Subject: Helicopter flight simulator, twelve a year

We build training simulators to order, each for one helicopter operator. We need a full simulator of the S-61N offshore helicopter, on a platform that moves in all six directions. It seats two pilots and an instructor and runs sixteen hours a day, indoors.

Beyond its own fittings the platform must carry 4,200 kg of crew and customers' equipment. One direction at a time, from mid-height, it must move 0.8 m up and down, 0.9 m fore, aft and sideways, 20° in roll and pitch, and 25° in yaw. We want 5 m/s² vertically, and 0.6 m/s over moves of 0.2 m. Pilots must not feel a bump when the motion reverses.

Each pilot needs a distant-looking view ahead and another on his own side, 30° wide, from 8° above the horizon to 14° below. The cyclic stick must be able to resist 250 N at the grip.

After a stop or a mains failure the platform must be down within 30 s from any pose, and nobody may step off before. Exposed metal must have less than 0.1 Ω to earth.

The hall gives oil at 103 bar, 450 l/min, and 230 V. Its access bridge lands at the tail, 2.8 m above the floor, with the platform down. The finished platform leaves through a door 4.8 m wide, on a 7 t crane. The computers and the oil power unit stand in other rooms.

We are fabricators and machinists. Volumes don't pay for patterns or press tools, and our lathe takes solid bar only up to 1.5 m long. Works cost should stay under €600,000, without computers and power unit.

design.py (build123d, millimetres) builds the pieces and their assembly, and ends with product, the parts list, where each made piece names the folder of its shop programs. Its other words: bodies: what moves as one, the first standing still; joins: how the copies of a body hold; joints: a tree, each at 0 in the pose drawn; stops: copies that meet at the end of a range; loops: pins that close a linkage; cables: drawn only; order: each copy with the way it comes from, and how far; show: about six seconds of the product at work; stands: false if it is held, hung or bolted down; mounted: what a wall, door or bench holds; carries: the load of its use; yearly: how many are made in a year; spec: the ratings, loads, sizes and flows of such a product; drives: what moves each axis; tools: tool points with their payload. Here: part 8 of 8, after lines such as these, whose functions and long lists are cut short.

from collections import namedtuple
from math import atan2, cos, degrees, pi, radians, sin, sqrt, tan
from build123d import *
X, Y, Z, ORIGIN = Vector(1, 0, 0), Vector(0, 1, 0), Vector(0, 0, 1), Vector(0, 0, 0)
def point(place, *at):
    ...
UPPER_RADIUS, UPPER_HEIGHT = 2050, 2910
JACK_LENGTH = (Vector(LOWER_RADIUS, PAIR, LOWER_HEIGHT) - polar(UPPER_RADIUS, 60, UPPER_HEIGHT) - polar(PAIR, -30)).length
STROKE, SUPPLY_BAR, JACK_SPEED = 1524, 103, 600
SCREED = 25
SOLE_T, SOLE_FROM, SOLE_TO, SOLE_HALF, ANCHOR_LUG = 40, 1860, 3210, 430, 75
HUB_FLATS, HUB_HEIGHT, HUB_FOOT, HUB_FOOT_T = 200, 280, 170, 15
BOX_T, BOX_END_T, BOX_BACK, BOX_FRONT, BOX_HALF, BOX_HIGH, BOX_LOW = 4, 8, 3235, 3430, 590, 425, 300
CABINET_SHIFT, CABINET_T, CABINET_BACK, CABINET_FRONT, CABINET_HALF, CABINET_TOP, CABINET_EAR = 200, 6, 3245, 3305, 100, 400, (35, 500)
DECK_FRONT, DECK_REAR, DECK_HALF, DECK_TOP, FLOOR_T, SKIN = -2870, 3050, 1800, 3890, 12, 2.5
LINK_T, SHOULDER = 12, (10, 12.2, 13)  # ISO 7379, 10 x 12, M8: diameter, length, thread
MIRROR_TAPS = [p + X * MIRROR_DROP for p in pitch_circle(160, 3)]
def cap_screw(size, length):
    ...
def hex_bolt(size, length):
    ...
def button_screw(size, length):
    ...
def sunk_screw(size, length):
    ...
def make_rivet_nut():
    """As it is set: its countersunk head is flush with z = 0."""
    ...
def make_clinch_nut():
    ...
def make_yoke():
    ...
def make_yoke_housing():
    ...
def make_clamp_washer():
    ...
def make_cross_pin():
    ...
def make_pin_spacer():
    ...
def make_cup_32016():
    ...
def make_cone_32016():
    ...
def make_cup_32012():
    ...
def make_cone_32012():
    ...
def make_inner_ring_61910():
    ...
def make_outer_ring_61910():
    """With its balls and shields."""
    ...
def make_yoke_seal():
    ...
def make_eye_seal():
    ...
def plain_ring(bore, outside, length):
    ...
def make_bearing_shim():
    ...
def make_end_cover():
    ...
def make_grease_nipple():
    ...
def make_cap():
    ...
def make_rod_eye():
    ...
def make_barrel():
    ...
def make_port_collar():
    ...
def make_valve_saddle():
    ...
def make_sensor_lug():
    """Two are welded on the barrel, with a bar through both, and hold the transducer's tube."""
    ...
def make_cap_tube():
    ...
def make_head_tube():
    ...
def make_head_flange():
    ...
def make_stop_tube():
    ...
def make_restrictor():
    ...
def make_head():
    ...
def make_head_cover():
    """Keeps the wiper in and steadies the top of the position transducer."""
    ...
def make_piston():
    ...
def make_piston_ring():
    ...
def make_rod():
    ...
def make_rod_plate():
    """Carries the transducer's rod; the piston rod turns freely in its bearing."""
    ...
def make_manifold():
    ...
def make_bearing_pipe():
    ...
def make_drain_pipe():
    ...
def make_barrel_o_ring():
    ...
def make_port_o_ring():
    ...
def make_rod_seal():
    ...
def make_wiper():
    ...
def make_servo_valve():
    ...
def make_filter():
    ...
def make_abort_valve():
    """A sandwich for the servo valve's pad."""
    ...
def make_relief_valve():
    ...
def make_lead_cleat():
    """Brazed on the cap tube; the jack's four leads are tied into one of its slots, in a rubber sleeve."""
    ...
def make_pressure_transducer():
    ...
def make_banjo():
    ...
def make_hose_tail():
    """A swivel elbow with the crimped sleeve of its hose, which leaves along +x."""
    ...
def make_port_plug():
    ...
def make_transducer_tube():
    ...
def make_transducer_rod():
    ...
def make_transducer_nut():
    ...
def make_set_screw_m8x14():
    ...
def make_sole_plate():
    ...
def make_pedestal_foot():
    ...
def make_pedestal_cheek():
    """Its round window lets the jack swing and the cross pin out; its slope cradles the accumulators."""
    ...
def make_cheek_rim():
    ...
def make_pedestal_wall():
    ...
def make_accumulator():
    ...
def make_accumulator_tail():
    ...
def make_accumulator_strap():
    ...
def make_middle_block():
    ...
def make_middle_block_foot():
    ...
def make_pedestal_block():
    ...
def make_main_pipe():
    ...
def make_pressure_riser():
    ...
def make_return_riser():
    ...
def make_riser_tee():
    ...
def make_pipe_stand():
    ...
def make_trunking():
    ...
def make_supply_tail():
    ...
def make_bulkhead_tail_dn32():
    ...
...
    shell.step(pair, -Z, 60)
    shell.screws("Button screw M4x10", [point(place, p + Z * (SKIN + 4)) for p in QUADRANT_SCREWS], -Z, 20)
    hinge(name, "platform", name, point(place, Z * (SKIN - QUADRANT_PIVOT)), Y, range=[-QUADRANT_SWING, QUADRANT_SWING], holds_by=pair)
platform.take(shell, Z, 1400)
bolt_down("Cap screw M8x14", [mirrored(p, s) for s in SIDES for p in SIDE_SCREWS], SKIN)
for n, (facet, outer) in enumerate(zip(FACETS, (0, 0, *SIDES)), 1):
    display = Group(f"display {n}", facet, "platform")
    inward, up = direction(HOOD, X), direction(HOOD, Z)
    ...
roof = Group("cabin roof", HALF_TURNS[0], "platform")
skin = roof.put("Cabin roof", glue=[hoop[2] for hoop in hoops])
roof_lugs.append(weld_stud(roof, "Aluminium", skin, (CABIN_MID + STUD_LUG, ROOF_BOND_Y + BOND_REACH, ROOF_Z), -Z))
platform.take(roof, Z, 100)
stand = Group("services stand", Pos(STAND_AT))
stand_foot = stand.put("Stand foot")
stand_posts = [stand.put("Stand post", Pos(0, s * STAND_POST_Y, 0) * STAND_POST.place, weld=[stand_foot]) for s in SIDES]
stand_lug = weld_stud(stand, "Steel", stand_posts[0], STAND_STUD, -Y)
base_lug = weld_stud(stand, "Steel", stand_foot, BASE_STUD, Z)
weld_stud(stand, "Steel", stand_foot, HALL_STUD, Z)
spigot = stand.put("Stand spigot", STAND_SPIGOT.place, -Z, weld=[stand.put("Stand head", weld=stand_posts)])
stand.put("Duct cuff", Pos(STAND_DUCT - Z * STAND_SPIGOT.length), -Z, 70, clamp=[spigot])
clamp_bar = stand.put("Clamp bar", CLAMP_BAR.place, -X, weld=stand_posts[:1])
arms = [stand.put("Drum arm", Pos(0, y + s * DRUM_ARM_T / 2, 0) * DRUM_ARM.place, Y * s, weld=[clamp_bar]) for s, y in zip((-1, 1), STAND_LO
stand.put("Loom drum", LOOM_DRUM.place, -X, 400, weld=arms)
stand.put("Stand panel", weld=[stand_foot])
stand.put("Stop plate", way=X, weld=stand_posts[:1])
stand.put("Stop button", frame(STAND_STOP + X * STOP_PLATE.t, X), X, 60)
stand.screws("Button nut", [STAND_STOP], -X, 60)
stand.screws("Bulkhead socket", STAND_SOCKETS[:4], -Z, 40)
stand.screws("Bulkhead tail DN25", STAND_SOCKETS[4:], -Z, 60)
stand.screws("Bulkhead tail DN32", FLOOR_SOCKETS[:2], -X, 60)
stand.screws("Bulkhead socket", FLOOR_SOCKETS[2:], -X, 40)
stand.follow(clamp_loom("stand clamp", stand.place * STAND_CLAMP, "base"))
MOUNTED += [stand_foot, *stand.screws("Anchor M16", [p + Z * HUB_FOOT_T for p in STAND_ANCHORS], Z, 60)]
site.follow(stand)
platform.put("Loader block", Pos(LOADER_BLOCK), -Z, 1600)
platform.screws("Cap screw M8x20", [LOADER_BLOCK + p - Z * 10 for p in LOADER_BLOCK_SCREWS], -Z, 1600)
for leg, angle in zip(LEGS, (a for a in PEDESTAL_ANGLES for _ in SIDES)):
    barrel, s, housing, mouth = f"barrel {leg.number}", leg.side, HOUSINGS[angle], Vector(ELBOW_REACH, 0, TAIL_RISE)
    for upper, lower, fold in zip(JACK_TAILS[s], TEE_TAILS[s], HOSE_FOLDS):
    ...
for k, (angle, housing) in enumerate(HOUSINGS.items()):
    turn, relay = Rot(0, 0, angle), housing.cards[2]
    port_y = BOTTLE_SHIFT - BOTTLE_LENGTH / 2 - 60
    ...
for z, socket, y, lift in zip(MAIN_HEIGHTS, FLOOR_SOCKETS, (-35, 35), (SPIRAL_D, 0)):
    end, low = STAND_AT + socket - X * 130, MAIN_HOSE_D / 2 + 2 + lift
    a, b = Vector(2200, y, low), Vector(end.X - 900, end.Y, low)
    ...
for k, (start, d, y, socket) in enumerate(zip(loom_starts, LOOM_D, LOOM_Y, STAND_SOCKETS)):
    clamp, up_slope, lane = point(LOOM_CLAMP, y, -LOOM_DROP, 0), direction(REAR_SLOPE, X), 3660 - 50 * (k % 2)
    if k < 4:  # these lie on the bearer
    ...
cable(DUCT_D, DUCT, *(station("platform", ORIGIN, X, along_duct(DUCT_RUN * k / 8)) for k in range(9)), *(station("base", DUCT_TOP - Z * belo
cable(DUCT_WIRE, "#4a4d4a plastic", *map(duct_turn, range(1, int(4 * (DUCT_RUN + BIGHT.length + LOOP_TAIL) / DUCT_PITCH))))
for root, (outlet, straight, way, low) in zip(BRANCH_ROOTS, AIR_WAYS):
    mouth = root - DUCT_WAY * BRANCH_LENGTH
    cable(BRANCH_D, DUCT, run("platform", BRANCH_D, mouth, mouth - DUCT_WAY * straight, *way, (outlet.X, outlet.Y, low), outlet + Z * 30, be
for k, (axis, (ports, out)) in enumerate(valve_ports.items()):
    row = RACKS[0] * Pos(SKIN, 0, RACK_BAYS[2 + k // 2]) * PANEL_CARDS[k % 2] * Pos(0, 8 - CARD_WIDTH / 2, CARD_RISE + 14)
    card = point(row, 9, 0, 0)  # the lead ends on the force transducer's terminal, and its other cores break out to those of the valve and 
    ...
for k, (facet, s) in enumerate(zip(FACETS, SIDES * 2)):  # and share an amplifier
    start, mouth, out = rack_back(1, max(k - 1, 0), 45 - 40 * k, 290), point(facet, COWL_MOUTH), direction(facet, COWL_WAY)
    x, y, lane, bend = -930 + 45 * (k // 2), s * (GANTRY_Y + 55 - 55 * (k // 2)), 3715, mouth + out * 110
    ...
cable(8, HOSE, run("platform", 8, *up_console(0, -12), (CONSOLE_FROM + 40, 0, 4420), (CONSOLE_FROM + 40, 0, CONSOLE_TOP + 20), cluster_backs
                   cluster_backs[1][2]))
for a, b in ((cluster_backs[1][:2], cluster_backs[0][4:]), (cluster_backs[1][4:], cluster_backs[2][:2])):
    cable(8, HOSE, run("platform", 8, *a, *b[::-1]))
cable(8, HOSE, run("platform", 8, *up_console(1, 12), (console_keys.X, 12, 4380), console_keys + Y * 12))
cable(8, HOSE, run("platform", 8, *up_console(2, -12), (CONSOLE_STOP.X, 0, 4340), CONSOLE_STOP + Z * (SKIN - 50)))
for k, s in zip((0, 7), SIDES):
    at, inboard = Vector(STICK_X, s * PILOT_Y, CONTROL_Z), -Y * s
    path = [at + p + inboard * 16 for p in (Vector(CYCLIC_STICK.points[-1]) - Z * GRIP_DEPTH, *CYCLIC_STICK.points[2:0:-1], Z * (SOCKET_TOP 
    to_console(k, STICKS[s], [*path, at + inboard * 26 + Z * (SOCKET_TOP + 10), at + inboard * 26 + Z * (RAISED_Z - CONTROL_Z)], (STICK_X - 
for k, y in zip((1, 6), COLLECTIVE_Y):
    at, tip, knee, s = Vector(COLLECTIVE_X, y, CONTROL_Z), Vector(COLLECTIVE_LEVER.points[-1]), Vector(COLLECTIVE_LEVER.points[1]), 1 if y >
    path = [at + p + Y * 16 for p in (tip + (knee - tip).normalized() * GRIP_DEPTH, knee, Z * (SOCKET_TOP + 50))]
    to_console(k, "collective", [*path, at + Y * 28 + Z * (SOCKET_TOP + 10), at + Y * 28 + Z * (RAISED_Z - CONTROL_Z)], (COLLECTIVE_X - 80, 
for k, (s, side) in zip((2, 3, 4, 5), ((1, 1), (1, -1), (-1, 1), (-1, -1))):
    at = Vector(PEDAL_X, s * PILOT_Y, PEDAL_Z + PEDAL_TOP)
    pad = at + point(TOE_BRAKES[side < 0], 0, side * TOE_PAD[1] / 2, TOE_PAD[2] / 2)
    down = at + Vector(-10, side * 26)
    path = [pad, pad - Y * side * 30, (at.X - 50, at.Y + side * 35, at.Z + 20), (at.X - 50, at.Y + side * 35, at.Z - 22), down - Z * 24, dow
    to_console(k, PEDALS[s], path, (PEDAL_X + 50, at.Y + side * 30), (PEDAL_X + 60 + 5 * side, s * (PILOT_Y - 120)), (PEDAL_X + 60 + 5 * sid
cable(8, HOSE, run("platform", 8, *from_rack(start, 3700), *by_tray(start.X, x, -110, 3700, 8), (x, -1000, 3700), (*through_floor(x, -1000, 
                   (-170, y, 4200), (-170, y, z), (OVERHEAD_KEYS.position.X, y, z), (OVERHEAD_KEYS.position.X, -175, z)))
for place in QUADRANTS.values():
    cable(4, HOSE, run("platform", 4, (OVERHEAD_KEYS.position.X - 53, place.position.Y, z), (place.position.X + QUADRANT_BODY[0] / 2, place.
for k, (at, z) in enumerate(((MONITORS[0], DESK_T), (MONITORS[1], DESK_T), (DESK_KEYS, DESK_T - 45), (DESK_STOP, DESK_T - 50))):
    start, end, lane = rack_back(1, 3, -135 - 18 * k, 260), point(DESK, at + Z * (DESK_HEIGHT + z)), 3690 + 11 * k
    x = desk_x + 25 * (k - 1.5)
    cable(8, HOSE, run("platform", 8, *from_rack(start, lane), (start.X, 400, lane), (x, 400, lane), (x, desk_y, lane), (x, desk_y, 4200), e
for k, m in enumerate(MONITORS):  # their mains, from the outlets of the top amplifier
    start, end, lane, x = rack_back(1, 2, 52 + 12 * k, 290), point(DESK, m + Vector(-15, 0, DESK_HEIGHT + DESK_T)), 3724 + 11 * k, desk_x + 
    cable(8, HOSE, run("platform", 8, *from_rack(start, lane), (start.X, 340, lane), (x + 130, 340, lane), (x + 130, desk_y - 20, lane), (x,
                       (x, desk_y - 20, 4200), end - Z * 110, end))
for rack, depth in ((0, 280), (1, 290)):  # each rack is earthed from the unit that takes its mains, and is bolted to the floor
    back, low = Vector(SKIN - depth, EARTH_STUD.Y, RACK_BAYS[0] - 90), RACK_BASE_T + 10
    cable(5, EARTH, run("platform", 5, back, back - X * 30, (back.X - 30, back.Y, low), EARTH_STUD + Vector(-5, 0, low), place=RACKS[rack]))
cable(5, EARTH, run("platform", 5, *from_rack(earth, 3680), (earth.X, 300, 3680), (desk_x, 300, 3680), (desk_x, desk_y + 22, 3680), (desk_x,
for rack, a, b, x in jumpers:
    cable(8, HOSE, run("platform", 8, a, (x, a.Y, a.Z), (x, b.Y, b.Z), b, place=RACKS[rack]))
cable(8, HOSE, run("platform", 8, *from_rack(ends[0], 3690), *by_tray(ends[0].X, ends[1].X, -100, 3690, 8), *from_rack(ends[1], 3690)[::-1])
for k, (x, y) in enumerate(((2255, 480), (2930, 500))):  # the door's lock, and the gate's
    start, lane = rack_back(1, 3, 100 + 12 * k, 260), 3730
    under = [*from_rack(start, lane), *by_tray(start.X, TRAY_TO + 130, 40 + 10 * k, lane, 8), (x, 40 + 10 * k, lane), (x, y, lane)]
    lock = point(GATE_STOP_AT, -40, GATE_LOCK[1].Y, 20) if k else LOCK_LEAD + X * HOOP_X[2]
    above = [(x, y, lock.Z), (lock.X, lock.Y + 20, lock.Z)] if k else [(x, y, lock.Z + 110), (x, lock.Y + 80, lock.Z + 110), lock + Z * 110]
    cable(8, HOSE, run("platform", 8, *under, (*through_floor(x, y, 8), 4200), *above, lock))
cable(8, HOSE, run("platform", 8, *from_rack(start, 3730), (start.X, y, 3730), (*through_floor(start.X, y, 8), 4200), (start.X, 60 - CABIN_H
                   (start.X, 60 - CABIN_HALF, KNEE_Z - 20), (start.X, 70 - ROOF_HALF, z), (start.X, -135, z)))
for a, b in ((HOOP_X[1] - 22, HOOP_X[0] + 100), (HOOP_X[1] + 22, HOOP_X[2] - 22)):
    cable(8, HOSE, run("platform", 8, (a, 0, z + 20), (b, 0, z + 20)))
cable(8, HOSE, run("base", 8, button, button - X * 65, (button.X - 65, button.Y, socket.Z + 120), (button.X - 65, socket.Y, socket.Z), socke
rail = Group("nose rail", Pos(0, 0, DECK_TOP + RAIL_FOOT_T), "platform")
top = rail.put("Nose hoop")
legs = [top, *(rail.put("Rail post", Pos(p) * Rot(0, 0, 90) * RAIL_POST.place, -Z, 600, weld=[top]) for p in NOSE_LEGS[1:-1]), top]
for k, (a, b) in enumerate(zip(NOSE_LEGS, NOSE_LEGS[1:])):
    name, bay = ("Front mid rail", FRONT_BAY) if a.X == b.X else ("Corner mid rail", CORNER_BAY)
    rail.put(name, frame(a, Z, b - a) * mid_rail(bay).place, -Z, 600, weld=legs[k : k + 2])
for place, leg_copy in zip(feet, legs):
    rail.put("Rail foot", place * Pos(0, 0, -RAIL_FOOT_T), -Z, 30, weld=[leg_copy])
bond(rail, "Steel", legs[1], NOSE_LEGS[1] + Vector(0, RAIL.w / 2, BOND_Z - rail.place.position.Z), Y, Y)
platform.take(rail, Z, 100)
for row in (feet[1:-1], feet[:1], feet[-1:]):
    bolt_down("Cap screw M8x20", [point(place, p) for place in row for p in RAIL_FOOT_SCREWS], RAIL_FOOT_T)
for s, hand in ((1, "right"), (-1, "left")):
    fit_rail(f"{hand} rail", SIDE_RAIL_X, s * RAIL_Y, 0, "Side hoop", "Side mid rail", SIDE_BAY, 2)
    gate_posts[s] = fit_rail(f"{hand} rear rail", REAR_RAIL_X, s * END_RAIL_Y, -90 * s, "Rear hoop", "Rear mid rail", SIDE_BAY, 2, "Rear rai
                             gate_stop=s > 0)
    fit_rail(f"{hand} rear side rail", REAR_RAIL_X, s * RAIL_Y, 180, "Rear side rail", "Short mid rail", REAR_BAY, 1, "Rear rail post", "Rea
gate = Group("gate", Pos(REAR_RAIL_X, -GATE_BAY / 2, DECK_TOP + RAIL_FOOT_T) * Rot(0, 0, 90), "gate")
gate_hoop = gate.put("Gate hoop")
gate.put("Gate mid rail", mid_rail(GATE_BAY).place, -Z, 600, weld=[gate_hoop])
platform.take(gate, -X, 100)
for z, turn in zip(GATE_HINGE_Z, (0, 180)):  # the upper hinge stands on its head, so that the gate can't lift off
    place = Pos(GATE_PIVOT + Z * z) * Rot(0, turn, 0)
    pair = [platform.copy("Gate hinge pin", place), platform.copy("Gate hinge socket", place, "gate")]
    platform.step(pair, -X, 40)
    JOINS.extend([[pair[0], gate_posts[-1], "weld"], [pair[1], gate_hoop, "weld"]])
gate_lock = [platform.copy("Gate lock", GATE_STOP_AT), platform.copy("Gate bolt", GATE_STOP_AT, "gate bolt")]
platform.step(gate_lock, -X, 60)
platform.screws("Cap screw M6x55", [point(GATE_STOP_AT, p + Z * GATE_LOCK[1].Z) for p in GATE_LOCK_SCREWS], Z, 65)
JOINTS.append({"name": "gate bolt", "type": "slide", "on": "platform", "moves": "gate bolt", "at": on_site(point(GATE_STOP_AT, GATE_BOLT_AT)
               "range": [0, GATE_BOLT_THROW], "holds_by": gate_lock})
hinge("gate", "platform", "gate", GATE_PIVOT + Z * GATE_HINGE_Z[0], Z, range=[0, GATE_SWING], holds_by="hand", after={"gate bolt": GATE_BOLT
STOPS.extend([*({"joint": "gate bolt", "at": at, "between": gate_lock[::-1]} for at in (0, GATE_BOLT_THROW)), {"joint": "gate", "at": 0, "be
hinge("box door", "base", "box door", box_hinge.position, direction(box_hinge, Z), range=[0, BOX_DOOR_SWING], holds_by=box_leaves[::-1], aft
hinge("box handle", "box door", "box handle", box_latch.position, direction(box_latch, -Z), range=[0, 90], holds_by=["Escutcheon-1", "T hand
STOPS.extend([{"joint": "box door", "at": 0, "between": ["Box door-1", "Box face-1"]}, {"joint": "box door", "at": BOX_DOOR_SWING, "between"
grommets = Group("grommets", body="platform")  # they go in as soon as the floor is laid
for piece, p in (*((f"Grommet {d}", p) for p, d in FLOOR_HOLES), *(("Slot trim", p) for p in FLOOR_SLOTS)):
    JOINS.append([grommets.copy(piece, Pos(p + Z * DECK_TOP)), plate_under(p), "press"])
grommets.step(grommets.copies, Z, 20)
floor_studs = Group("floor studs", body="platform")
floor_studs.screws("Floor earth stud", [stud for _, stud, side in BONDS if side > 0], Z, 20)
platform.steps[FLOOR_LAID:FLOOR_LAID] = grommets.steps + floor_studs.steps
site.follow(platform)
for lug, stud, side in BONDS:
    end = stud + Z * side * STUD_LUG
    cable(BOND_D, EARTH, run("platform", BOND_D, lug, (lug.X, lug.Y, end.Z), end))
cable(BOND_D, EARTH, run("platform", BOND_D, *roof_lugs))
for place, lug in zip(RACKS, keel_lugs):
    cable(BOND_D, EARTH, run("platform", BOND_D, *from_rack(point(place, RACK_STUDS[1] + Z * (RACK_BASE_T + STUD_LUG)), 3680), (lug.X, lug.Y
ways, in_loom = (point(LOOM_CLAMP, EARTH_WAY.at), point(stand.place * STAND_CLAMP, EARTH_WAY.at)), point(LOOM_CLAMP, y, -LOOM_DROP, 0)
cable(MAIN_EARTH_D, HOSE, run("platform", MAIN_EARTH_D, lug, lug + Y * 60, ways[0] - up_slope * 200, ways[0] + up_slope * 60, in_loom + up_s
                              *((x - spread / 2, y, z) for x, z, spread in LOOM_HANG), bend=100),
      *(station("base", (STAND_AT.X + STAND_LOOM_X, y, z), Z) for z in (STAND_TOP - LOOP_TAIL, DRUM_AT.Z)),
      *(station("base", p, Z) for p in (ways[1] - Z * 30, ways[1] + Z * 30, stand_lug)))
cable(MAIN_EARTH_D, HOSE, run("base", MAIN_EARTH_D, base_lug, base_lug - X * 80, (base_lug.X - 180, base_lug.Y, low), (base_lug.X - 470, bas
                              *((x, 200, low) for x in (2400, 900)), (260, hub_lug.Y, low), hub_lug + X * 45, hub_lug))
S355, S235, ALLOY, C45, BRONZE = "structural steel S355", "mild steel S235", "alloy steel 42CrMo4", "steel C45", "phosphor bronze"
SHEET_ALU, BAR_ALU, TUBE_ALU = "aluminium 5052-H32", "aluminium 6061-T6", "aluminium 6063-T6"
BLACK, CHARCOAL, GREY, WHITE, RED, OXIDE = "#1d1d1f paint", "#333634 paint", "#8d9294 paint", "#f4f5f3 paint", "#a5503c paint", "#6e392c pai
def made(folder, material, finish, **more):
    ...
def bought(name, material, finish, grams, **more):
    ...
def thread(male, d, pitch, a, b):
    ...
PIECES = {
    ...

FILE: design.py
    "Hub pin": bought("slotted spring pin ISO 8752 10 x 40, heavy duty, 70.16 kN", "spring steel", "blackened steel", 15),
    "Stick pin": bought("slotted spring pin ISO 8752 6 x 40, heavy duty, 26.04 kN", "spring steel", "blackened steel", 5.3),
    "Grip": bought("control grip for 25 mm tube, with four-way trim or beeper switch and trim release, 24 V", "ABS", "black plastic", 140),
    "Tie link": made("tie_link", S355, "zinc steel"),
    "Link screw": bought("ground shoulder screw, shoulder 10 x 12, thread M8", "steel", "blackened steel", 21, threads=[thread(True, 8, 1.25, (0, 0, 0), (0, 0, -SHOULDER[2]))]),
    "Pedal post": made("pedal_post", S355, BLACK),
    "Pedal arm": made("pedal_arm", S235, BLACK),
    "Pedal bar": made("pedal_bar", S235, BLACK),
    "Toe brake": bought("bonded force pad 60 x 80 for a toe brake, 24 V, 0 to 10 V", "aluminium", "aluminium", 110),
    "Floor stool": made("floor_stool", S235, "zinc steel"),
    "Raised floor": made("raised_floor", SHEET_ALU, CHARCOAL),
    "Right raised floor": made("right_raised_floor", SHEET_ALU, CHARCOAL),
    "Floor hatch": made("floor_hatch", SHEET_ALU, CHARCOAL),
    "Stick hatch": made("stick_hatch", SHEET_ALU, CHARCOAL),
    "Pedal hatch": made("pedal_hatch", SHEET_ALU, CHARCOAL),
    "Console side": made("console_side", SHEET_ALU, CHARCOAL),
    "Console lid": made("console_lid", SHEET_ALU, CHARCOAL),
    "Main panel": made("main_panel", SHEET_ALU, CHARCOAL),
    "Panel cheek": made("panel_cheek", SHEET_ALU, CHARCOAL),
    "Overhead panel": made("overhead_panel", SHEET_ALU, WHITE),
    "Instrument cluster": bought("cluster of eight simulated 3 inch flight instruments, 24 V 30 W", "aluminium", BLACK, 6500),
    "Quadrant case": bought("lever quadrant with friction, end detents and potentiometer, 24 V", "aluminium", BLACK, 450),
    "Quadrant lever": bought("lever quadrant with friction, end detents and potentiometer, 24 V", "aluminium", "#c0281e paint", 90),
    # displays
    "Hood flank": made("hood_flank", SHEET_ALU, WHITE),
    "Hood front": made("hood_front", SHEET_ALU, WHITE),
    "Hood lid": made("hood_lid", SHEET_ALU, WHITE),
    "Lower ledge": made("lower_ledge", TUBE_ALU, BLACK),
    "Upper ledge": made("upper_ledge", TUBE_ALU, BLACK),
    "Back top bar": made("back_top_bar", TUBE_ALU, BLACK),
    "Back side bar": made("back_side_bar", TUBE_ALU, BLACK),
    "Back bottom bar": made("back_bottom_bar", TUBE_ALU, BLACK),
    "Back cover": made("back_cover", SHEET_ALU, WHITE),
    "Mirror rib": made("mirror_rib", TUBE_ALU, BLACK),
    "Mirror plate": made("mirror_plate", SHEET_ALU, BLACK),
    "Shroud": made("shroud", SHEET_ALU, WHITE),
    "Shroud end": made("shroud_end", SHEET_ALU, WHITE),
    "Cowl": made("cowl", SHEET_ALU, WHITE),
    "Cowl end": made("cowl_end", SHEET_ALU, WHITE),
    "Outer leg": made("outer_leg", TUBE_ALU, BLACK),
    "Inner leg": made("inner_leg", TUBE_ALU, BLACK),
    "Raked leg": made("raked_leg", TUBE_ALU, BLACK),
    "Right stay": made("right_stay", TUBE_ALU, BLACK),
    "Left stay": made("left_stay", TUBE_ALU, BLACK),
    "Right gantry brace": made("right_gantry_brace", TUBE_ALU, BLACK),
    "Right leg brace": made("right_leg_brace", TUBE_ALU, BLACK),
    "Left gantry brace": made("left_gantry_brace", TUBE_ALU, BLACK),
    "Left leg brace": made("left_leg_brace", TUBE_ALU, BLACK),
    "Leg foot": made("leg_foot", SHEET_ALU, BLACK),
    "Gantry post": made("gantry_post", TUBE_ALU, BLACK),
    "Gantry arm": made("gantry_arm", TUBE_ALU, BLACK),
    "Gantry foot": made("gantry_foot", SHEET_ALU, BLACK),
    "Beamsplitter": bought("half-silvered plate glass 6 mm, cut to size", "glass", "clear", 5900),
    "Concave mirror": bought("spherical mirror R 1270, 780 x 620, with mounting boss", "glass", "chrome", 14500,
                             threads=[thread(False, 6, 1, p, p + Z * 14) for p in MIRROR_TAPS]),
    "Mirror shim": bought("peelable laminated shim ring 6.4 x 20, sold 3 thick and peeled to 2", "steel", "ground steel", 4),
    "Hood spacer": bought("spacer sleeve 6.4 x 16 x 15, aluminium", "aluminium", "aluminium", 7),
    "Display tube": bought("20 inch beam-penetration cathode ray tube, 110 degrees, with deflection yoke", "glass", CHARCOAL, 15000),
    # services
    "Loom clamp": made("loom_clamp", SHEET_ALU, BLACK),

    "Stand foot": made("stand_foot", S235, CHARCOAL),
    "Stand post": made("stand_post", S235, CHARCOAL),
    "Stand head": made("stand_head", S235, CHARCOAL),
    "Loom bush 45": bought("split strain relief bush for a cable of 45 mm, hole 52", "rubber NBR", "black rubber", 14),
    "Loom bush 38": bought("split strain relief bush for a hose of 38 mm, hole 52", "rubber NBR", "black rubber", 23),
    "Grommet 16": bought("rubber grommet 16 x 10, for 12 mm plate", "rubber NBR", "black rubber", 3),
    "Grommet 38": bought("rubber grommet 38 x 32, for 12 mm plate", "rubber NBR", "black rubber", 9),
    "Grommet 60": bought("rubber grommet 60 x 54, for 3 mm sheet", "rubber NBR", "black rubber", 7),
    "Grommet 78": bought("rubber grommet 78 x 72, for 12 mm plate", "rubber NBR", "black rubber", 18),
    "Grommet 98": bought("rubber grommet 98 x 92, for 12 mm plate", "rubber NBR", "black rubber", 23),
    "Grommet 108": bought("rubber grommet 108 x 102, for 12 mm plate", "rubber NBR", "black rubber", 25),
    "Edge trim": bought("rubber edge trim, 1650 long", "rubber NBR", "black rubber", 120),
    "Window trim": bought("rubber edge trim, 1360 long", "rubber NBR", "black rubber", 100),
    "Slot trim": bought("rubber edge trim, 910 long", "rubber NBR", "black rubber", 68),
    "Duct cuff": bought("duct cuff 280 mm with worm-drive band clamp", "PVC", "#4a4d4a plastic", 600),
    "Branch cuff": bought("duct cuff 100 mm with worm-drive band clamp", "PVC", "#4a4d4a plastic", 75),
    "Air outlet": bought("flanged air outlet with grille and hose clamp, for a hose of 100 mm", "aluminium", "aluminium", 195),
    "Stand spigot": made("stand_spigot", S235, CHARCOAL),
    "Clamp bar": made("clamp_bar", S235, CHARCOAL),
    "Loom drum": made("loom_drum", S235, CHARCOAL),
    "Drum arm": made("drum_arm", S235, CHARCOAL),
    "Stand panel": made("stand_panel", S235, CHARCOAL),
    "Stop plate": made("stop_plate", S235, CHARCOAL),
    "Bulkhead socket": bought("keyed multipole bulkhead connector with its plug, M36 x 2, 250 V 32 A", "aluminium", "aluminium", 380,
                              threads=[thread(True, 36, 2, (0, 0, 0), (0, 0, -18))]),
    "Loader block": bought("four-station hydraulic manifold, 160 bar, with filter and two solenoid valves in series, 24 V 20 W; without current each shuts the "
                           "supply and vents the stations", "aluminium", "aluminium", 16000),
    # protective earth
    "Steel earth stud": bought("weld-on earthing stud M6 x 22 with collar, nuts and toothed washers, for drawn-arc stud welding", "steel", "copper", 12),
    "Aluminium earth stud": bought("weld-on earthing stud M6 x 22 with collar, nuts and bimetal washers, AlMg3, for capacitor-discharge stud welding", "aluminium", "aluminium", 4),
    "Floor earth stud": bought("earthing stud M8 with nuts and toothed washers", "stainless steel", "stainless steel", 24, threads=[thread(True, 8, 1.25, ORIGIN, -Z * FLOOR_T)]),
    # fasteners
    "Bolt M10x20": {"bought": "ISO4017 M10x20", "finish": "zinc steel"},
    "Bolt M16x35": {"bought": "ISO4017 M16x35", "finish": "zinc steel"},
    "Bolt M24x65": {"bought": "ISO4017 M24x65", "finish": "zinc steel"},
    "Button screw M4x8": {"bought": "ISO7380 M4x8", "finish": "stainless steel"},
    "Button screw M4x10": {"bought": "ISO7380 M4x10", "finish": "stainless steel"},
    "Button screw M6x10": {"bought": "ISO7380 M6x10", "finish": "stainless steel"},
    "Button screw M6x12": {"bought": "ISO7380 M6x12", "finish": "stainless steel"},
    "Button screw M6x16": {"bought": "ISO7380 M6x16", "finish": "stainless steel"},
    "Button screw M6x30": {"bought": "ISO7380 M6x30", "finish": "stainless steel"},
    "Button screw M8x16": {"bought": "ISO7380 M8x16", "finish": "stainless steel"},
    "Washer M8": {"bought": "ISO7089 M8", "finish": "stainless steel"},
    "Cap screw M4x16": {"bought": "ISO4762 M4x16", "finish": "blackened steel"},
    "Cap screw M6x55": {"bought": "ISO4762 M6x55", "finish": "blackened steel"},
    "Cap screw M8x14": {"bought": "ISO4762 M8x14", "finish": "blackened steel"},
    "Cap screw M8x16": {"bought": "ISO4762 M8x16", "finish": "blackened steel"},
    "Cap screw M8x18": {"bought": "ISO4762 M8x18", "finish": "blackened steel"},
    "Cap screw M8x20": {"bought": "ISO4762 M8x20", "finish": "blackened steel"},
    "Cap screw M8x45": {"bought": "ISO4762 M8x45", "finish": "blackened steel"},
    "Cap screw M10x55": {"bought": "ISO4762 M10x55", "finish": "blackened steel"},
    "Cap screw M10x100": {"bought": "ISO4762 M10x100", "finish": "blackened steel"},
    "Cap screw M10x120": {"bought": "ISO4762 M10x120", "finish": "blackened steel"},
    "Cap screw M10x160": {"bought": "ISO4762 M10x160", "finish": "blackened steel"},
    "Cap screw M10x200": {"bought": "ISO4762 M10x200", "finish": "blackened steel"},
    "Cap screw M12x30": {"bought": "ISO4762 M12x30", "finish": "blackened steel"},
    "Cap screw M12x45": {"bought": "ISO4762 M12x45", "finish": "blackened steel"},
    "Cap screw M20x80": {"bought": "ISO4762 M20x80", "finish": "blackened steel"},
    "Sunk screw M6x16": {"bought": "ISO10642 M6x16", "finish": "stainless steel"},
    "Sunk screw M6x20": {"bought": "ISO10642 M6x20", "finish": "stainless steel"},
    "Anchor M10": bought("floor anchor bolt M10, drawn down to the slab", "steel", "zinc steel", 30),
    "Cabinet anchor": bought("floor anchor bolt M10, drawn down to the slab", "steel", "zinc steel", 31),
    "Anchor M16": bought("floor anchor bolt M16, drawn down to the slab", "steel", "zinc steel", 102),
    "Anchor M24": bought("floor anchor bolt M24, drawn down to the slab", "steel", "zinc steel", 365),
}


def copies(name, piece):
    return [Pos(0, 0, SCREED) * place * piece for place in PLACES[name]]


if __name__ == "__main__":
    assembly = Compound(children=[
        *copies("Yoke", make_yoke()),  # Yoke
        *copies("Yoke housing", make_yoke_housing()),  # Yoke housing
        *copies("Clamp washer", make_clamp_washer()),  # Clamp washer
        *copies("Cross pin", make_cross_pin()),  # Cross pin
        *copies("Pin spacer", make_pin_spacer()),  # Pin spacer
        *copies("Cup 32016", make_cup_32016()),  # Cup 32016
        *copies("Cone 32016", make_cone_32016()),  # Cone 32016
        *copies("Cup 32012", make_cup_32012()),  # Cup 32012
        *copies("Cone 32012", make_cone_32012()),  # Cone 32012
        *copies("Inner ring 61910", make_inner_ring_61910()),  # Inner ring 61910
        *copies("Outer ring 61910", make_outer_ring_61910()),  # Outer ring 61910
        *copies("Yoke seal", make_yoke_seal()),  # Yoke seal
        *copies("Eye seal", make_eye_seal()),  # Eye seal
        *copies("Bearing shim", make_bearing_shim()),  # Bearing shim
        *copies("End cover", make_end_cover()),  # End cover
        *copies("Grease nipple", make_grease_nipple()),  # Grease nipple
        *copies("Cap", make_cap()),  # Cap
        *copies("Barrel", make_barrel()),  # Barrel
        *copies("Port collar", make_port_collar()),  # Port collar
        *copies("Valve saddle", make_valve_saddle()),  # Valve saddle
        *copies("Sensor lug", make_sensor_lug()),  # Sensor lug
        *copies("Cap tube", make_cap_tube()),  # Cap tube
        *copies("Head tube", make_head_tube()),  # Head tube
        *copies("Head flange", make_head_flange()),  # Head flange
        *copies("Stop tube", make_stop_tube()),  # Stop tube
        *copies("Restrictor", make_restrictor()),  # Restrictor
        *copies("Head", make_head()),  # Head
        *copies("Head cover", make_head_cover()),  # Head cover
        *copies("Piston", make_piston()),  # Piston
        *copies("Piston ring", make_piston_ring()),  # Piston ring
        *copies("Rod", make_rod()),  # Rod
        *copies("Rod plate", make_rod_plate()),  # Rod plate
        *copies("Rod eye", make_rod_eye()),  # Rod eye
        *copies("Manifold", make_manifold()),  # Manifold
        *copies("Bearing pipe", make_bearing_pipe()),  # Bearing pipe
        *copies("Drain pipe", make_drain_pipe()),  # Drain pipe
        *copies("Barrel O-ring", make_barrel_o_ring()),  # Barrel O-ring
        *copies("Port O-ring", make_port_o_ring()),  # Port O-ring
        *copies("Rod seal", make_rod_seal()),  # Rod seal
        *copies("Wiper", make_wiper()),  # Wiper
        *copies("Servo valve", make_servo_valve()),  # Servo valve
        *copies("Filter", make_filter()),  # Filter
        *copies("Abort valve", make_abort_valve()),  # Abort valve
        *copies("Relief valve", make_relief_valve()),  # Relief valve
        *copies("Lead cleat", make_lead_cleat()),  # Lead cleat
        *copies("Pressure transducer", make_pressure_transducer()),  # Pressure transducer
        *copies("Banjo", make_banjo()),  # Banjo
        *copies("Hose tail", make_hose_tail()),  # Hose tail
        *copies("Port plug", make_port_plug()),  # Port plug
        *copies("Transducer tube", make_transducer_tube()),  # Transducer tube
        *copies("Transducer rod", make_transducer_rod()),  # Transducer rod
        *copies("Transducer nut", make_transducer_nut()),  # Transducer nut
        *copies("Set screw M8x14", make_set_screw_m8x14()),  # Set screw M8x14
        *copies("Sole plate", make_sole_plate()),  # Sole plate
        *copies("Pedestal foot", make_pedestal_foot()),  # Pedestal foot
        *copies("Pedestal cheek", make_pedestal_cheek()),  # Pedestal cheek
        *copies("Cheek rim", make_cheek_rim()),  # Cheek rim
        *copies("Pedestal wall", make_pedestal_wall()),  # Pedestal wall
        *copies("Accumulator", make_accumulator()),  # Accumulator
        *copies("Accumulator tail", make_accumulator_tail()),  # Accumulator tail

        *copies("Accumulator strap", make_accumulator_strap()),  # Accumulator strap
        *copies("Middle block", make_middle_block()),  # Middle block
        *copies("Middle block foot", make_middle_block_foot()),  # Middle block foot
        *copies("Pedestal block", make_pedestal_block()),  # Pedestal block
        *copies("Main pipe", make_main_pipe()),  # Main pipe
        *copies("Pressure riser", make_pressure_riser()),  # Pressure riser
        *copies("Return riser", make_return_riser()),  # Return riser
        *copies("Riser tee", make_riser_tee()),  # Riser tee
        *copies("Pipe stand", make_pipe_stand()),  # Pipe stand
        *copies("Trunking", make_trunking()),  # Trunking
        *copies("Supply tail", make_supply_tail()),  # Supply tail
        *copies("Bulkhead tail DN32", make_bulkhead_tail_dn32()),  # Bulkhead tail DN32
        *copies("Bulkhead tail DN25", make_bulkhead_tail_dn25()),  # Bulkhead tail DN25
        *copies("Box body", make_box_body()),  # Box body
        *copies("Box face", make_box_face()),  # Box face
        *copies("Box end", make_box_end()),  # Box end
        *copies("Box door", make_box_door()),  # Box door
        *copies("Box hinge", make_box_hinge()),  # Box hinge
        *copies("Box hinge leaf", make_box_hinge_leaf()),  # Box hinge leaf
        *copies("Box chart", make_box_chart()),  # Box chart
        *copies("Cabinet foot", make_cabinet_foot()),  # Cabinet foot
        *copies("Cabinet plate", make_cabinet_plate()),  # Cabinet plate
        *copies("Cabinet side", make_cabinet_side()),  # Cabinet side
        *copies("Indicator side", make_indicator_side()),  # Indicator side
        *copies("Cabinet roof", make_cabinet_roof()),  # Cabinet roof
        *copies("Cabinet cover", make_cabinet_cover()),  # Cabinet cover
        *copies("T handle", make_t_handle()),  # T handle
        *copies("Escutcheon", make_escutcheon()),  # Escutcheon
        *copies("Box cam", make_box_cam()),  # Box cam
        *copies("Pressure gauge", make_pressure_gauge()),  # Pressure gauge
        *copies("Pressure indicator", make_pressure_indicator()),  # Pressure indicator
        *copies("Cable gland", make_cable_gland()),  # Cable gland
        *copies("Control gland", make_control_gland()),  # Control gland
        *copies("Relay card", make_relay_card()),  # Relay card
        *copies("Servo card", make_servo_card()),  # Servo card
        *copies("Loader card", make_loader_card()),  # Loader card
        *copies("Card spacer", make_card_spacer()),  # Card spacer
        *copies("Block top", make_block_top()),  # Block top
        *copies("Block wall", make_block_wall()),  # Block wall
        *copies("Block cheek", make_block_cheek()),  # Block cheek
        *copies("Block back", make_block_back()),  # Block back
        *copies("Block guard", make_block_guard()),  # Block guard
        *copies("Prop stud", make_prop_stud()),  # Prop stud
        *copies("Guard strut", make_guard_strut()),  # Guard strut
        *copies("Top chord", make_top_chord()),  # Top chord
        *copies("Bottom chord", make_bottom_chord()),  # Bottom chord
        *copies("Ring tie", make_ring_tie()),  # Ring tie
        *copies("Top tie", make_top_tie()),  # Top tie
        *copies("Truss post", make_truss_post()),  # Truss post
        *copies("Left diagonal", make_left_diagonal()),  # Left diagonal
        *copies("Right diagonal", make_right_diagonal()),  # Right diagonal
        *copies("Truss brace", make_truss_brace()),  # Truss brace
        *copies("Gusset", make_gusset()),  # Gusset
        *copies("Truss pad", make_truss_pad()),  # Truss pad
        *copies("Deck pad", make_deck_pad()),  # Deck pad
        *copies("Keel", make_keel()),  # Keel
        *copies("Bearer", make_bearer()),  # Bearer
        *copies("Keel web", make_keel_web()),  # Keel web
        *copies("Skirt strip", make_skirt_strip()),  # Skirt strip
        *copies("Cross beam", make_cross_beam()),  # Cross beam
        *copies("End beam", make_end_beam()),  # End beam
        *copies("Right edge beam", make_right_edge_beam()),  # Right edge beam
        *copies("Left edge beam", make_left_edge_beam()),  # Left edge beam
        *copies("Outrigger rib", make_outrigger_rib()),  # Outrigger rib
        *copies("Tray bearer", make_tray_bearer()),  # Tray bearer
        *copies("Cable tray", make_cable_tray()),  # Cable tray
        *copies("Loom beam", make_loom_beam()),  # Loom beam
        *copies("Loom pad", make_loom_pad()),  # Loom pad
        *copies("Floor plate A", make_floor_plate_a()),  # Floor plate A
        *copies("Floor plate B", make_floor_plate_b()),  # Floor plate B
        *copies("Floor plate C", make_floor_plate_c()),  # Floor plate C
        *copies("Floor plate D", make_floor_plate_d()),  # Floor plate D
        *copies("Floor plate E", make_floor_plate_e()),  # Floor plate E
        *copies("Front right skirt", make_front_right_skirt()),  # Front right skirt
        *copies("Front left skirt", make_front_left_skirt()),  # Front left skirt
        *copies("Rear right skirt", make_rear_right_skirt()),  # Rear right skirt
        *copies("Rear left skirt", make_rear_left_skirt()),  # Rear left skirt
        *copies("Front skirt", make_front_skirt()),  # Front skirt
        *copies("Rear skirt", make_rear_skirt()),  # Rear skirt
        *copies("Duct spigot", make_duct_spigot()),  # Duct spigot
        *copies("Branch stub", make_branch_stub()),  # Branch stub
        *copies("Lifting lug", make_lifting_lug()),  # Lifting lug
        *copies("Lattice hanger", make_lattice_hanger()),  # Lattice hanger
        *copies("Lattice post", make_lattice_post()),  # Lattice post
        *copies("Lattice heel", make_lattice_heel()),  # Lattice heel
        *copies("Lattice strut", make_lattice_strut()),  # Lattice strut
        *copies("Lattice rail", make_lattice_rail()),  # Lattice rail
        *copies("Lattice tie", make_lattice_tie()),  # Lattice tie
        *copies("Lattice diagonal", make_lattice_diagonal()),  # Lattice diagonal
        *copies("Lattice foot", make_lattice_foot()),  # Lattice foot
        *copies("Side hoop", make_side_hoop()),  # Side hoop
        *copies("Rear hoop", make_side_hoop()),  # Rear hoop
        *copies("Nose hoop", make_nose_hoop()),  # Nose hoop
        *copies("Rear side rail", make_rear_side_rail()),  # Rear side rail
        *copies("Rail post", make_rail_post()),  # Rail post
        *copies("Rear rail post", make_rail_post()),  # Rear rail post
        *copies("Side mid rail", make_side_mid_rail()),  # Side mid rail
        *copies("Rear mid rail", make_side_mid_rail()),  # Rear mid rail
        *copies("Front mid rail", make_front_mid_rail()),  # Front mid rail
        *copies("Corner mid rail", make_corner_mid_rail()),  # Corner mid rail
        *copies("Short mid rail", make_short_mid_rail()),  # Short mid rail
        *copies("Rail foot", make_rail_foot()),  # Rail foot
        *copies("Rear rail foot", make_rail_foot()),  # Rear rail foot
        *copies("Gate hoop", make_gate_hoop()),  # Gate hoop
        *copies("Gate mid rail", make_gate_mid_rail()),  # Gate mid rail
        *copies("Gate stop", make_gate_stop()),  # Gate stop
        *copies("Gate hinge pin", make_gate_hinge_pin()),  # Gate hinge pin
        *copies("Gate hinge socket", make_gate_hinge_socket()),  # Gate hinge socket
        *copies("Gate lock", make_gate_lock()),  # Gate lock
        *copies("Gate bolt", make_gate_bolt()),  # Gate bolt
        *copies("Side sill", make_side_sill()),  # Side sill
        *copies("End sill", make_end_sill()),  # End sill
        *copies("Cabin post", make_cabin_post()),  # Cabin post
        *copies("Rafter", make_rafter()),  # Rafter
        *copies("Roof beam", make_roof_beam()),  # Roof beam
        *copies("Stringer", make_stringer()),  # Stringer
        *copies("Wall post", make_wall_post()),  # Wall post
        *copies("Door lintel", make_door_lintel()),  # Door lintel
        *copies("Portal lintel", make_portal_lintel()),  # Portal lintel
        *copies("Hinge plate", make_hinge_plate()),  # Hinge plate
        *copies("Cabin side", make_cabin_side()),  # Cabin side
        *copies("Cabin roof", make_cabin_roof()),  # Cabin roof
        *copies("Front wall", make_front_wall()),  # Front wall
        *copies("Rear wall", make_rear_wall()),  # Rear wall
        *copies("Drip rail", make_drip_rail()),  # Drip rail
        *copies("Door", make_door()),  # Door
        *copies("Hinge post", make_hinge_post()),  # Hinge post
        *copies("Hinge leaf", make_hinge_leaf()),  # Hinge leaf
        *copies("Door magnet", make_door_magnet()),  # Door magnet
        *copies("Door armature", make_door_armature()),  # Door armature
        *copies("Latch case", make_latch_case()),  # Latch case
        *copies("Latch lever", make_latch_lever()),  # Latch lever
        *copies("Latch tongue", make_latch_tongue()),  # Latch tongue
        *copies("Door buffer", make_door_buffer()),  # Door buffer
        *copies("Cabin lamp", make_cabin_lamp()),  # Cabin lamp
        *copies("Loudspeaker", make_loudspeaker()),  # Loudspeaker
        *copies("Pull handle", make_pull_handle()),  # Pull handle
        *copies("Rack base", make_rack_base()),  # Rack base
        *copies("Rack side", make_rack_side()),  # Rack side
        *copies("Rack strip", make_rack_strip()),  # Rack strip
        *copies("Rack runner", make_rack_runner()),  # Rack runner
        *copies("Earth stud", make_earth_stud()),  # Earth stud
        *copies("Steel earth stud", make_weld_stud()),  # Steel earth stud
        *copies("Aluminium earth stud", make_weld_stud()),  # Aluminium earth stud
        *copies("Floor earth stud", make_floor_earth_stud()),  # Floor earth stud
        *copies("Rivet nut", make_rivet_nut()),  # Rivet nut
        *copies("Clinch nut", make_clinch_nut()),  # Clinch nut
        *copies("Rack back", make_rack_back()),  # Rack back
        *copies("Rack top", make_rack_top()),  # Rack top
        *copies("Card panel", make_card_panel()),  # Card panel
        *copies("Power supply", make_power_supply()),  # Power supply
        *copies("Interface unit", make_interface_unit()),  # Interface unit
        *copies("Amplifier", make_amplifier()),  # Amplifier
        *copies("Desk top", make_desk_top()),  # Desk top
        *copies("Desk end", make_desk_end()),  # Desk end
        *copies("Monitor", make_monitor()),  # Monitor
        *copies("Switch panel", make_switch_panel()),  # Switch panel
        *copies("Stop button", make_stop_button()),  # Stop button
        *copies("Button nut", make_button_nut()),  # Button nut
        *copies("Seat", make_seat()),  # Seat
        *copies("Instructor seat", make_instructor_seat()),  # Instructor seat
        *copies("Cockpit right side", make_cockpit_right_side()),  # Cockpit right side
        *copies("Cockpit left side", make_cockpit_left_side()),  # Cockpit left side
        *copies("Nose", make_nose()),  # Nose
        *copies("Bonnet", make_bonnet()),  # Bonnet
        *copies("Windscreen frame", make_windscreen_frame()),  # Windscreen frame
        *copies("Cockpit roof", make_cockpit_roof()),  # Cockpit roof
        *copies("Cockpit brow", make_cockpit_brow()),  # Cockpit brow
        *copies("Former post", make_former_post()),  # Former post
        *copies("Former beam", make_former_beam()),  # Former beam
        *copies("Front pane", make_front_pane()),  # Front pane
        *copies("Side pane", make_side_pane()),  # Side pane
        *copies("Grab handle", make_grab_handle()),  # Grab handle
        *copies("Side knob", make_side_knob()),  # Side knob
        *copies("Loader case", make_loader_case()),  # Loader case
        *copies("Loader shaft", make_loader_shaft()),  # Loader shaft
        *copies("Idler housing", make_idler_housing()),  # Idler housing
        *copies("Idler spindle", make_idler_spindle()),  # Idler spindle
        *copies("Idler spacer", make_idler_spacer()),  # Idler spacer
        *copies("Idler washer", make_idler_washer()),  # Idler washer
        *copies("Inner ring 6005", make_inner_ring_6005()),  # Inner ring 6005
        *copies("Outer ring 6005", make_outer_ring_6005()),  # Outer ring 6005
        *copies("Shaft hub", make_shaft_hub()),  # Shaft hub
        *copies("Control shaft", make_control_shaft()),  # Control shaft
        *copies("Loader bracket", make_loader_bracket()),  # Loader bracket
        *copies("Stick plate", make_stick_plate()),  # Stick plate
        *copies("Stick socket", make_stick_socket()),  # Stick socket
        *copies("Lever socket", make_lever_socket()),  # Lever socket
        *copies("Cyclic stick", make_cyclic_stick()),  # Cyclic stick
        *copies("Collective lever", make_collective_lever()),  # Collective lever
        *copies("Hub pin", make_hub_pin()),  # Hub pin
        *copies("Stick pin", make_stick_pin()),  # Stick pin
        *copies("Grip", make_grip()),  # Grip
        *copies("Tie link", make_tie_link()),  # Tie link
        *copies("Link screw", make_link_screw()),  # Link screw
        *copies("Pedal post", make_pedal_post()),  # Pedal post
        *copies("Pedal arm", make_pedal_arm()),  # Pedal arm
        *copies("Pedal bar", make_pedal_bar()),  # Pedal bar
        *copies("Toe brake", make_toe_brake()),  # Toe brake
        *copies("Floor stool", make_floor_stool()),  # Floor stool
        *copies("Raised floor", make_raised_floor()),  # Raised floor
        *copies("Right raised floor", make_right_raised_floor()),  # Right raised floor
        *copies("Floor hatch", make_floor_hatch()),  # Floor hatch
        *copies("Stick hatch", make_stick_hatch()),  # Stick hatch
        *copies("Pedal hatch", make_pedal_hatch()),  # Pedal hatch
        *copies("Console side", make_console_side()),  # Console side
        *copies("Console lid", make_console_lid()),  # Console lid
        *copies("Main panel", make_main_panel()),  # Main panel
        *copies("Panel cheek", make_panel_cheek()),  # Panel cheek
        *copies("Overhead panel", make_overhead_panel()),  # Overhead panel
        *copies("Instrument cluster", make_instrument_cluster()),  # Instrument cluster
        *copies("Quadrant case", make_quadrant_case()),  # Quadrant case
        *copies("Quadrant lever", make_quadrant_lever()),  # Quadrant lever
        *copies("Hood flank", make_hood_flank()),  # Hood flank
        *copies("Hood front", make_hood_front()),  # Hood front
        *copies("Hood lid", make_hood_lid()),  # Hood lid
        *copies("Lower ledge", make_lower_ledge()),  # Lower ledge
        *copies("Upper ledge", make_upper_ledge()),  # Upper ledge
        *copies("Back top bar", make_back_top_bar()),  # Back top bar
        *copies("Back side bar", make_back_side_bar()),  # Back side bar
        *copies("Back bottom bar", make_back_bottom_bar()),  # Back bottom bar
        *copies("Back cover", make_back_cover()),  # Back cover
        *copies("Mirror rib", make_mirror_rib()),  # Mirror rib
        *copies("Mirror plate", make_mirror_plate()),  # Mirror plate
        *copies("Shroud", make_shroud()),  # Shroud
        *copies("Shroud end", make_shroud_end()),  # Shroud end
        *copies("Cowl", make_cowl()),  # Cowl
        *copies("Cowl end", make_cowl_end()),  # Cowl end
        *copies("Outer leg", make_outer_leg()),  # Outer leg
        *copies("Inner leg", make_inner_leg()),  # Inner leg
        *copies("Raked leg", make_raked_leg()),  # Raked leg
        *copies("Right stay", make_right_stay()),  # Right stay
        *copies("Left stay", make_left_stay()),  # Left stay
        *copies("Right gantry brace", make_right_gantry_brace()),  # Right gantry brace
        *copies("Right leg brace", make_right_leg_brace()),  # Right leg brace
        *copies("Left gantry brace", make_left_gantry_brace()),  # Left gantry brace
        *copies("Left leg brace", make_left_leg_brace()),  # Left leg brace
        *copies("Leg foot", make_leg_foot()),  # Leg foot
        *copies("Gantry post", make_gantry_post()),  # Gantry post
        *copies("Gantry arm", make_gantry_arm()),  # Gantry arm
        *copies("Gantry foot", make_gantry_foot()),  # Gantry foot
        *copies("Beamsplitter", make_beamsplitter()),  # Beamsplitter
        *copies("Concave mirror", make_concave_mirror()),  # Concave mirror
        *copies("Mirror shim", make_mirror_shim()),  # Mirror shim
        *copies("Hood spacer", make_hood_spacer()),  # Hood spacer
        *copies("Display tube", make_display_tube()),  # Display tube
        *copies("Loom clamp", make_loom_clamp()),  # Loom clamp
        *copies("Stand foot", make_stand_foot()),  # Stand foot
        *copies("Stand post", make_stand_post()),  # Stand post
        *copies("Stand head", make_stand_head()),  # Stand head
        *copies("Loom bush 45", make_loom_bush_45()),  # Loom bush 45
        *copies("Loom bush 38", make_loom_bush_38()),  # Loom bush 38
        *copies("Grommet 16", make_grommet_16()),  # Grommet 16
        *copies("Grommet 38", make_grommet_38()),  # Grommet 38
        *copies("Grommet 60", make_grommet_60()),  # Grommet 60
        *copies("Grommet 78", make_grommet_78()),  # Grommet 78
        *copies("Grommet 98", make_grommet_98()),  # Grommet 98
        *copies("Grommet 108", make_grommet_108()),  # Grommet 108
        *copies("Edge trim", make_edge_trim()),  # Edge trim
        *copies("Window trim", make_window_trim()),  # Window trim
        *copies("Slot trim", make_slot_trim()),  # Slot trim
        *copies("Duct cuff", make_duct_cuff()),  # Duct cuff
        *copies("Branch cuff", make_branch_cuff()),  # Branch cuff
        *copies("Air outlet", make_air_outlet()),  # Air outlet
        *copies("Stand spigot", make_stand_spigot()),  # Stand spigot
        *copies("Clamp bar", make_clamp_bar()),  # Clamp bar
        *copies("Loom drum", make_loom_drum()),  # Loom drum
        *copies("Drum arm", make_drum_arm()),  # Drum arm
        *copies("Stand panel", make_stand_panel()),  # Stand panel
        *copies("Stop plate", make_stop_plate()),  # Stop plate
        *copies("Bulkhead socket", make_bulkhead_socket()),  # Bulkhead socket
        *copies("Loader block", make_loader_block()),  # Loader block
        *copies("Bolt M10x20", hex_bolt(10, 20)),  # Bolt M10x20
        *copies("Bolt M16x35", hex_bolt(16, 35)),  # Bolt M16x35
        *copies("Bolt M24x65", hex_bolt(24, 65)),  # Bolt M24x65
        *copies("Button screw M4x8", button_screw(4, 8)),  # Button screw M4x8
        *copies("Button screw M4x10", button_screw(4, 10)),  # Button screw M4x10
        *copies("Button screw M6x10", button_screw(6, 10)),  # Button screw M6x10
        *copies("Button screw M6x12", button_screw(6, 12)),  # Button screw M6x12
        *copies("Button screw M6x16", button_screw(6, 16)),  # Button screw M6x16
        *copies("Button screw M6x30", button_screw(6, 30)),  # Button screw M6x30
        *copies("Button screw M8x16", button_screw(8, 16)),  # Button screw M8x16
        *copies("Washer M8", plain_ring(8.4, 16, 1.6)),  # Washer M8
        *copies("Cap screw M4x16", cap_screw(4, 16)),  # Cap screw M4x16
        *copies("Cap screw M6x55", cap_screw(6, 55)),  # Cap screw M6x55
        *copies("Cap screw M8x14", cap_screw(8, 14)),  # Cap screw M8x14
        *copies("Cap screw M8x16", cap_screw(8, 16)),  # Cap screw M8x16
        *copies("Cap screw M8x18", cap_screw(8, 18)),  # Cap screw M8x18
        *copies("Cap screw M8x20", cap_screw(8, 20)),  # Cap screw M8x20
        *copies("Cap screw M8x45", cap_screw(8, 45)),  # Cap screw M8x45
        *copies("Cap screw M10x55", cap_screw(10, 55)),  # Cap screw M10x55
        *copies("Cap screw M10x100", cap_screw(10, 100)),  # Cap screw M10x100
        *copies("Cap screw M10x120", cap_screw(10, 120)),  # Cap screw M10x120
        *copies("Cap screw M10x160", cap_screw(10, 160)),  # Cap screw M10x160
        *copies("Cap screw M10x200", cap_screw(10, 200)),  # Cap screw M10x200
        *copies("Cap screw M12x30", cap_screw(12, 30)),  # Cap screw M12x30
        *copies("Cap screw M12x45", cap_screw(12, 45)),  # Cap screw M12x45
        *copies("Cap screw M20x80", cap_screw(20, 80)),  # Cap screw M20x80
        *copies("Sunk screw M6x16", sunk_screw(6, 16)),  # Sunk screw M6x16
        *copies("Sunk screw M6x20", sunk_screw(6, 20)),  # Sunk screw M6x20
        *copies("Anchor M10", hex_bolt(10, BOX_T + SCREED)),  # Anchor M10
        *copies("Cabinet anchor", hex_bolt(10, CABINET_T + SCREED)),  # Cabinet anchor
        *copies("Anchor M16", hex_bolt(16, HUB_FOOT_T + SCREED)),  # Anchor M16
        *copies("Anchor M24", hex_bolt(24, SOLE_T + SCREED)),  # Anchor M24
    ])

JACKS = [f"jack {leg.number}" for leg in LEGS]


def jack_travel(surge=0, sway=0, heave=0, roll=0, pitch=0, yaw=0):
    """What the six jacks must do to bring the platform to this pose; it turns about the middle of its joints."""
    moved = Pos(-surge, sway, UPPER_HEIGHT + heave) * Rot(roll, pitch, yaw) * Pos(0, 0, -UPPER_HEIGHT)
    return {name: round((point(moved, leg.eye.position) - leg.jack.position).length - JACK_LENGTH) for name, leg in zip(JACKS, LEGS)}


def fly(seconds, collective=0, stick=(0, 0), pedals=0, **pose):
    return {"move": {**jack_travel(**pose), "collective": collective, "cyclic pitch": stick[0], "cyclic roll": stick[1], "pedals": pedals}, "seconds": seconds}


product = {
    "name": "S-61N helicopter flight simulator on a six-jack hydraulic motion system",
    "yearly": 12,
    "pieces": PIECES,

    "bodies": BODIES,
    "joins": JOINS,
    "joints": JOINTS,
    "loops": LOOPS,
    "stops": STOPS,
    "drives": DRIVES,
    "tools": [{"on": keels[1], "at": on_site((0, 0, DECK_TOP)), "payload_kg": 4200}],
    # Rails and what they feed. The pumps with the relief and dump valves of the accumulators, the mains breakers, the battery-backed 24 V supply, the host and the
    # access bridge stand beyond the stand's sockets
    #   Oil, 103 bar: stand, middle block, pedestal blocks, two hoses to each jack; by the loop to the loader block, two hoses to each loader.
    #     A jack takes 230 l/min at full speed. Two relief valves hold its ports to 125 bar; in the last 85 mm of a runaway the cushion holes alone set the pressure.
    #   24 V 4 A, battery-backed, to each pedestal by its control cable of 18 cores, with the stop chain, the start line and two commands; back to the host go both jacks'
    #     positions, pressures and home signals, and the supply's pressure. The relay card feeds the supply's gauge with its transducer (40 mA) and two servo cards; each card
    #     drives its servo valve (8 mA), reads its position and pressure transducers, and passes the relay's output to its abort valve (0.85 A).
    #     The cable is nine twisted pairs of 0.5 mm2 in a screen that is earthed at the stand only; a lead of ten cores goes on to each card. The abort valves and the cards
    #     return on cores of their own, which meet only at the supply. Neither is a signal's reference: each command comes with the host's 0 V, which the servo card
    #     subtracts, and each card sends its own 0 V, against which the host's differential inputs read its position and pressure.
    #   The flying controls: each loader card closes a force loop, so that its control gives way to the hand as a spring of 1 Nm a degree about the trim angle that the host
    #     commands. Its angle and torque go back by the relay card, the interface of rack 1 and the data cable to the host, which flies the model and commands the jacks.
    #   230 V 16 A, with its earth, by the loop to each rack; the console is earthed from rack 2. Rack 1: 24 V 20 A supply; two relay cards, each for two loader cards
    #     (a lead to each loader) and one valve of the loader block (0.85 A); and the interface for them, the instruments, the keys, levers, grips and toe brakes, and
    #     the cockpit's stop button. Rack 2: three amplifiers (a cable to each display tube, and the monitors' mains), and the interface for the monitors' pictures,
    #     the instructor's keys and stop button, the lamps, the loudspeaker, and the locks and contacts of door and gate.
    #   Protective earth: the hall's earth lands on a stud of the stand. Leads of 16 mm2 go from the stand to the base's middle block, and up the loop to the left keel;
    #     each rack has a lead of 6 mm2 to that keel. Straps of 6 mm2 join the deck frame to each floor plate, the floor to each rail, display and cabin wall, to the
    #     cockpit's shell and to the cabin's frame, and that frame to its roof. The truss meets the deck on bare pads, and the skirts are bare under their screws' heads.
    #   The stop chain: the three stop buttons and the contacts of door, gate and bridge in series. By the data and control cables it feeds the five relay cards and
    #     the pumps' contactors. When it opens, or the mains fail, the relays drop, and stay out until the instructor's start key is pressed with the chain closed.
    #     Each abort valve then cuts its jack off from its servo valve in 0.3 s (0.3 g from full speed), bleeds its cap end and feeds its rod end from the accumulators,
    #     so that it shuts at 60 mm/s whether the platform presses or pulls on it. The loader block shuts off and vents the four loaders; the pumps stop, and the accumulators
    #     are dumped 30 s later, when the platform is down. The servo cards keep their supply, so no spool snaps shut.
    #     The door's magnet lets go and its latch keeps it shut. The host has the gate's bolt drawn only while all six servo cards signal home and the bridge is down.
    "cables": CABLES,
    "order": [*GROUPS, *site.steps],
    "show": [fly(1.2, collective=-8, heave=-600), fly(1.6, collective=8, stick=(-8, 0), heave=400, pitch=-10, surge=250), fly(1.4, collective=4, stick=(0, 10), pedals=15,
            roll=16, yaw=12, sway=250),
             fly(1.4, stick=(9, -6), pedals=-12, roll=-8, pitch=12, yaw=-8, surge=-200), fly(0.9)],
    "stands": False,
    "mounted": MOUNTED,
    "carries": [{"on": [seat], "newtons": 1000} for seat in ("Seat-1", "Seat-2", "Instructor seat-1")],
    "spec": {"grams": 11_100_000,  # an estimate: 11.8 t in all, less 0.7 t of crew, cables and ducts
             "loads": [{"in": copy, "bar": SUPPLY_BAR} for copy in (*(f"Barrel-{leg.number}" for leg in LEGS), "Main pipe-1", "Pressure riser-1")]},
}
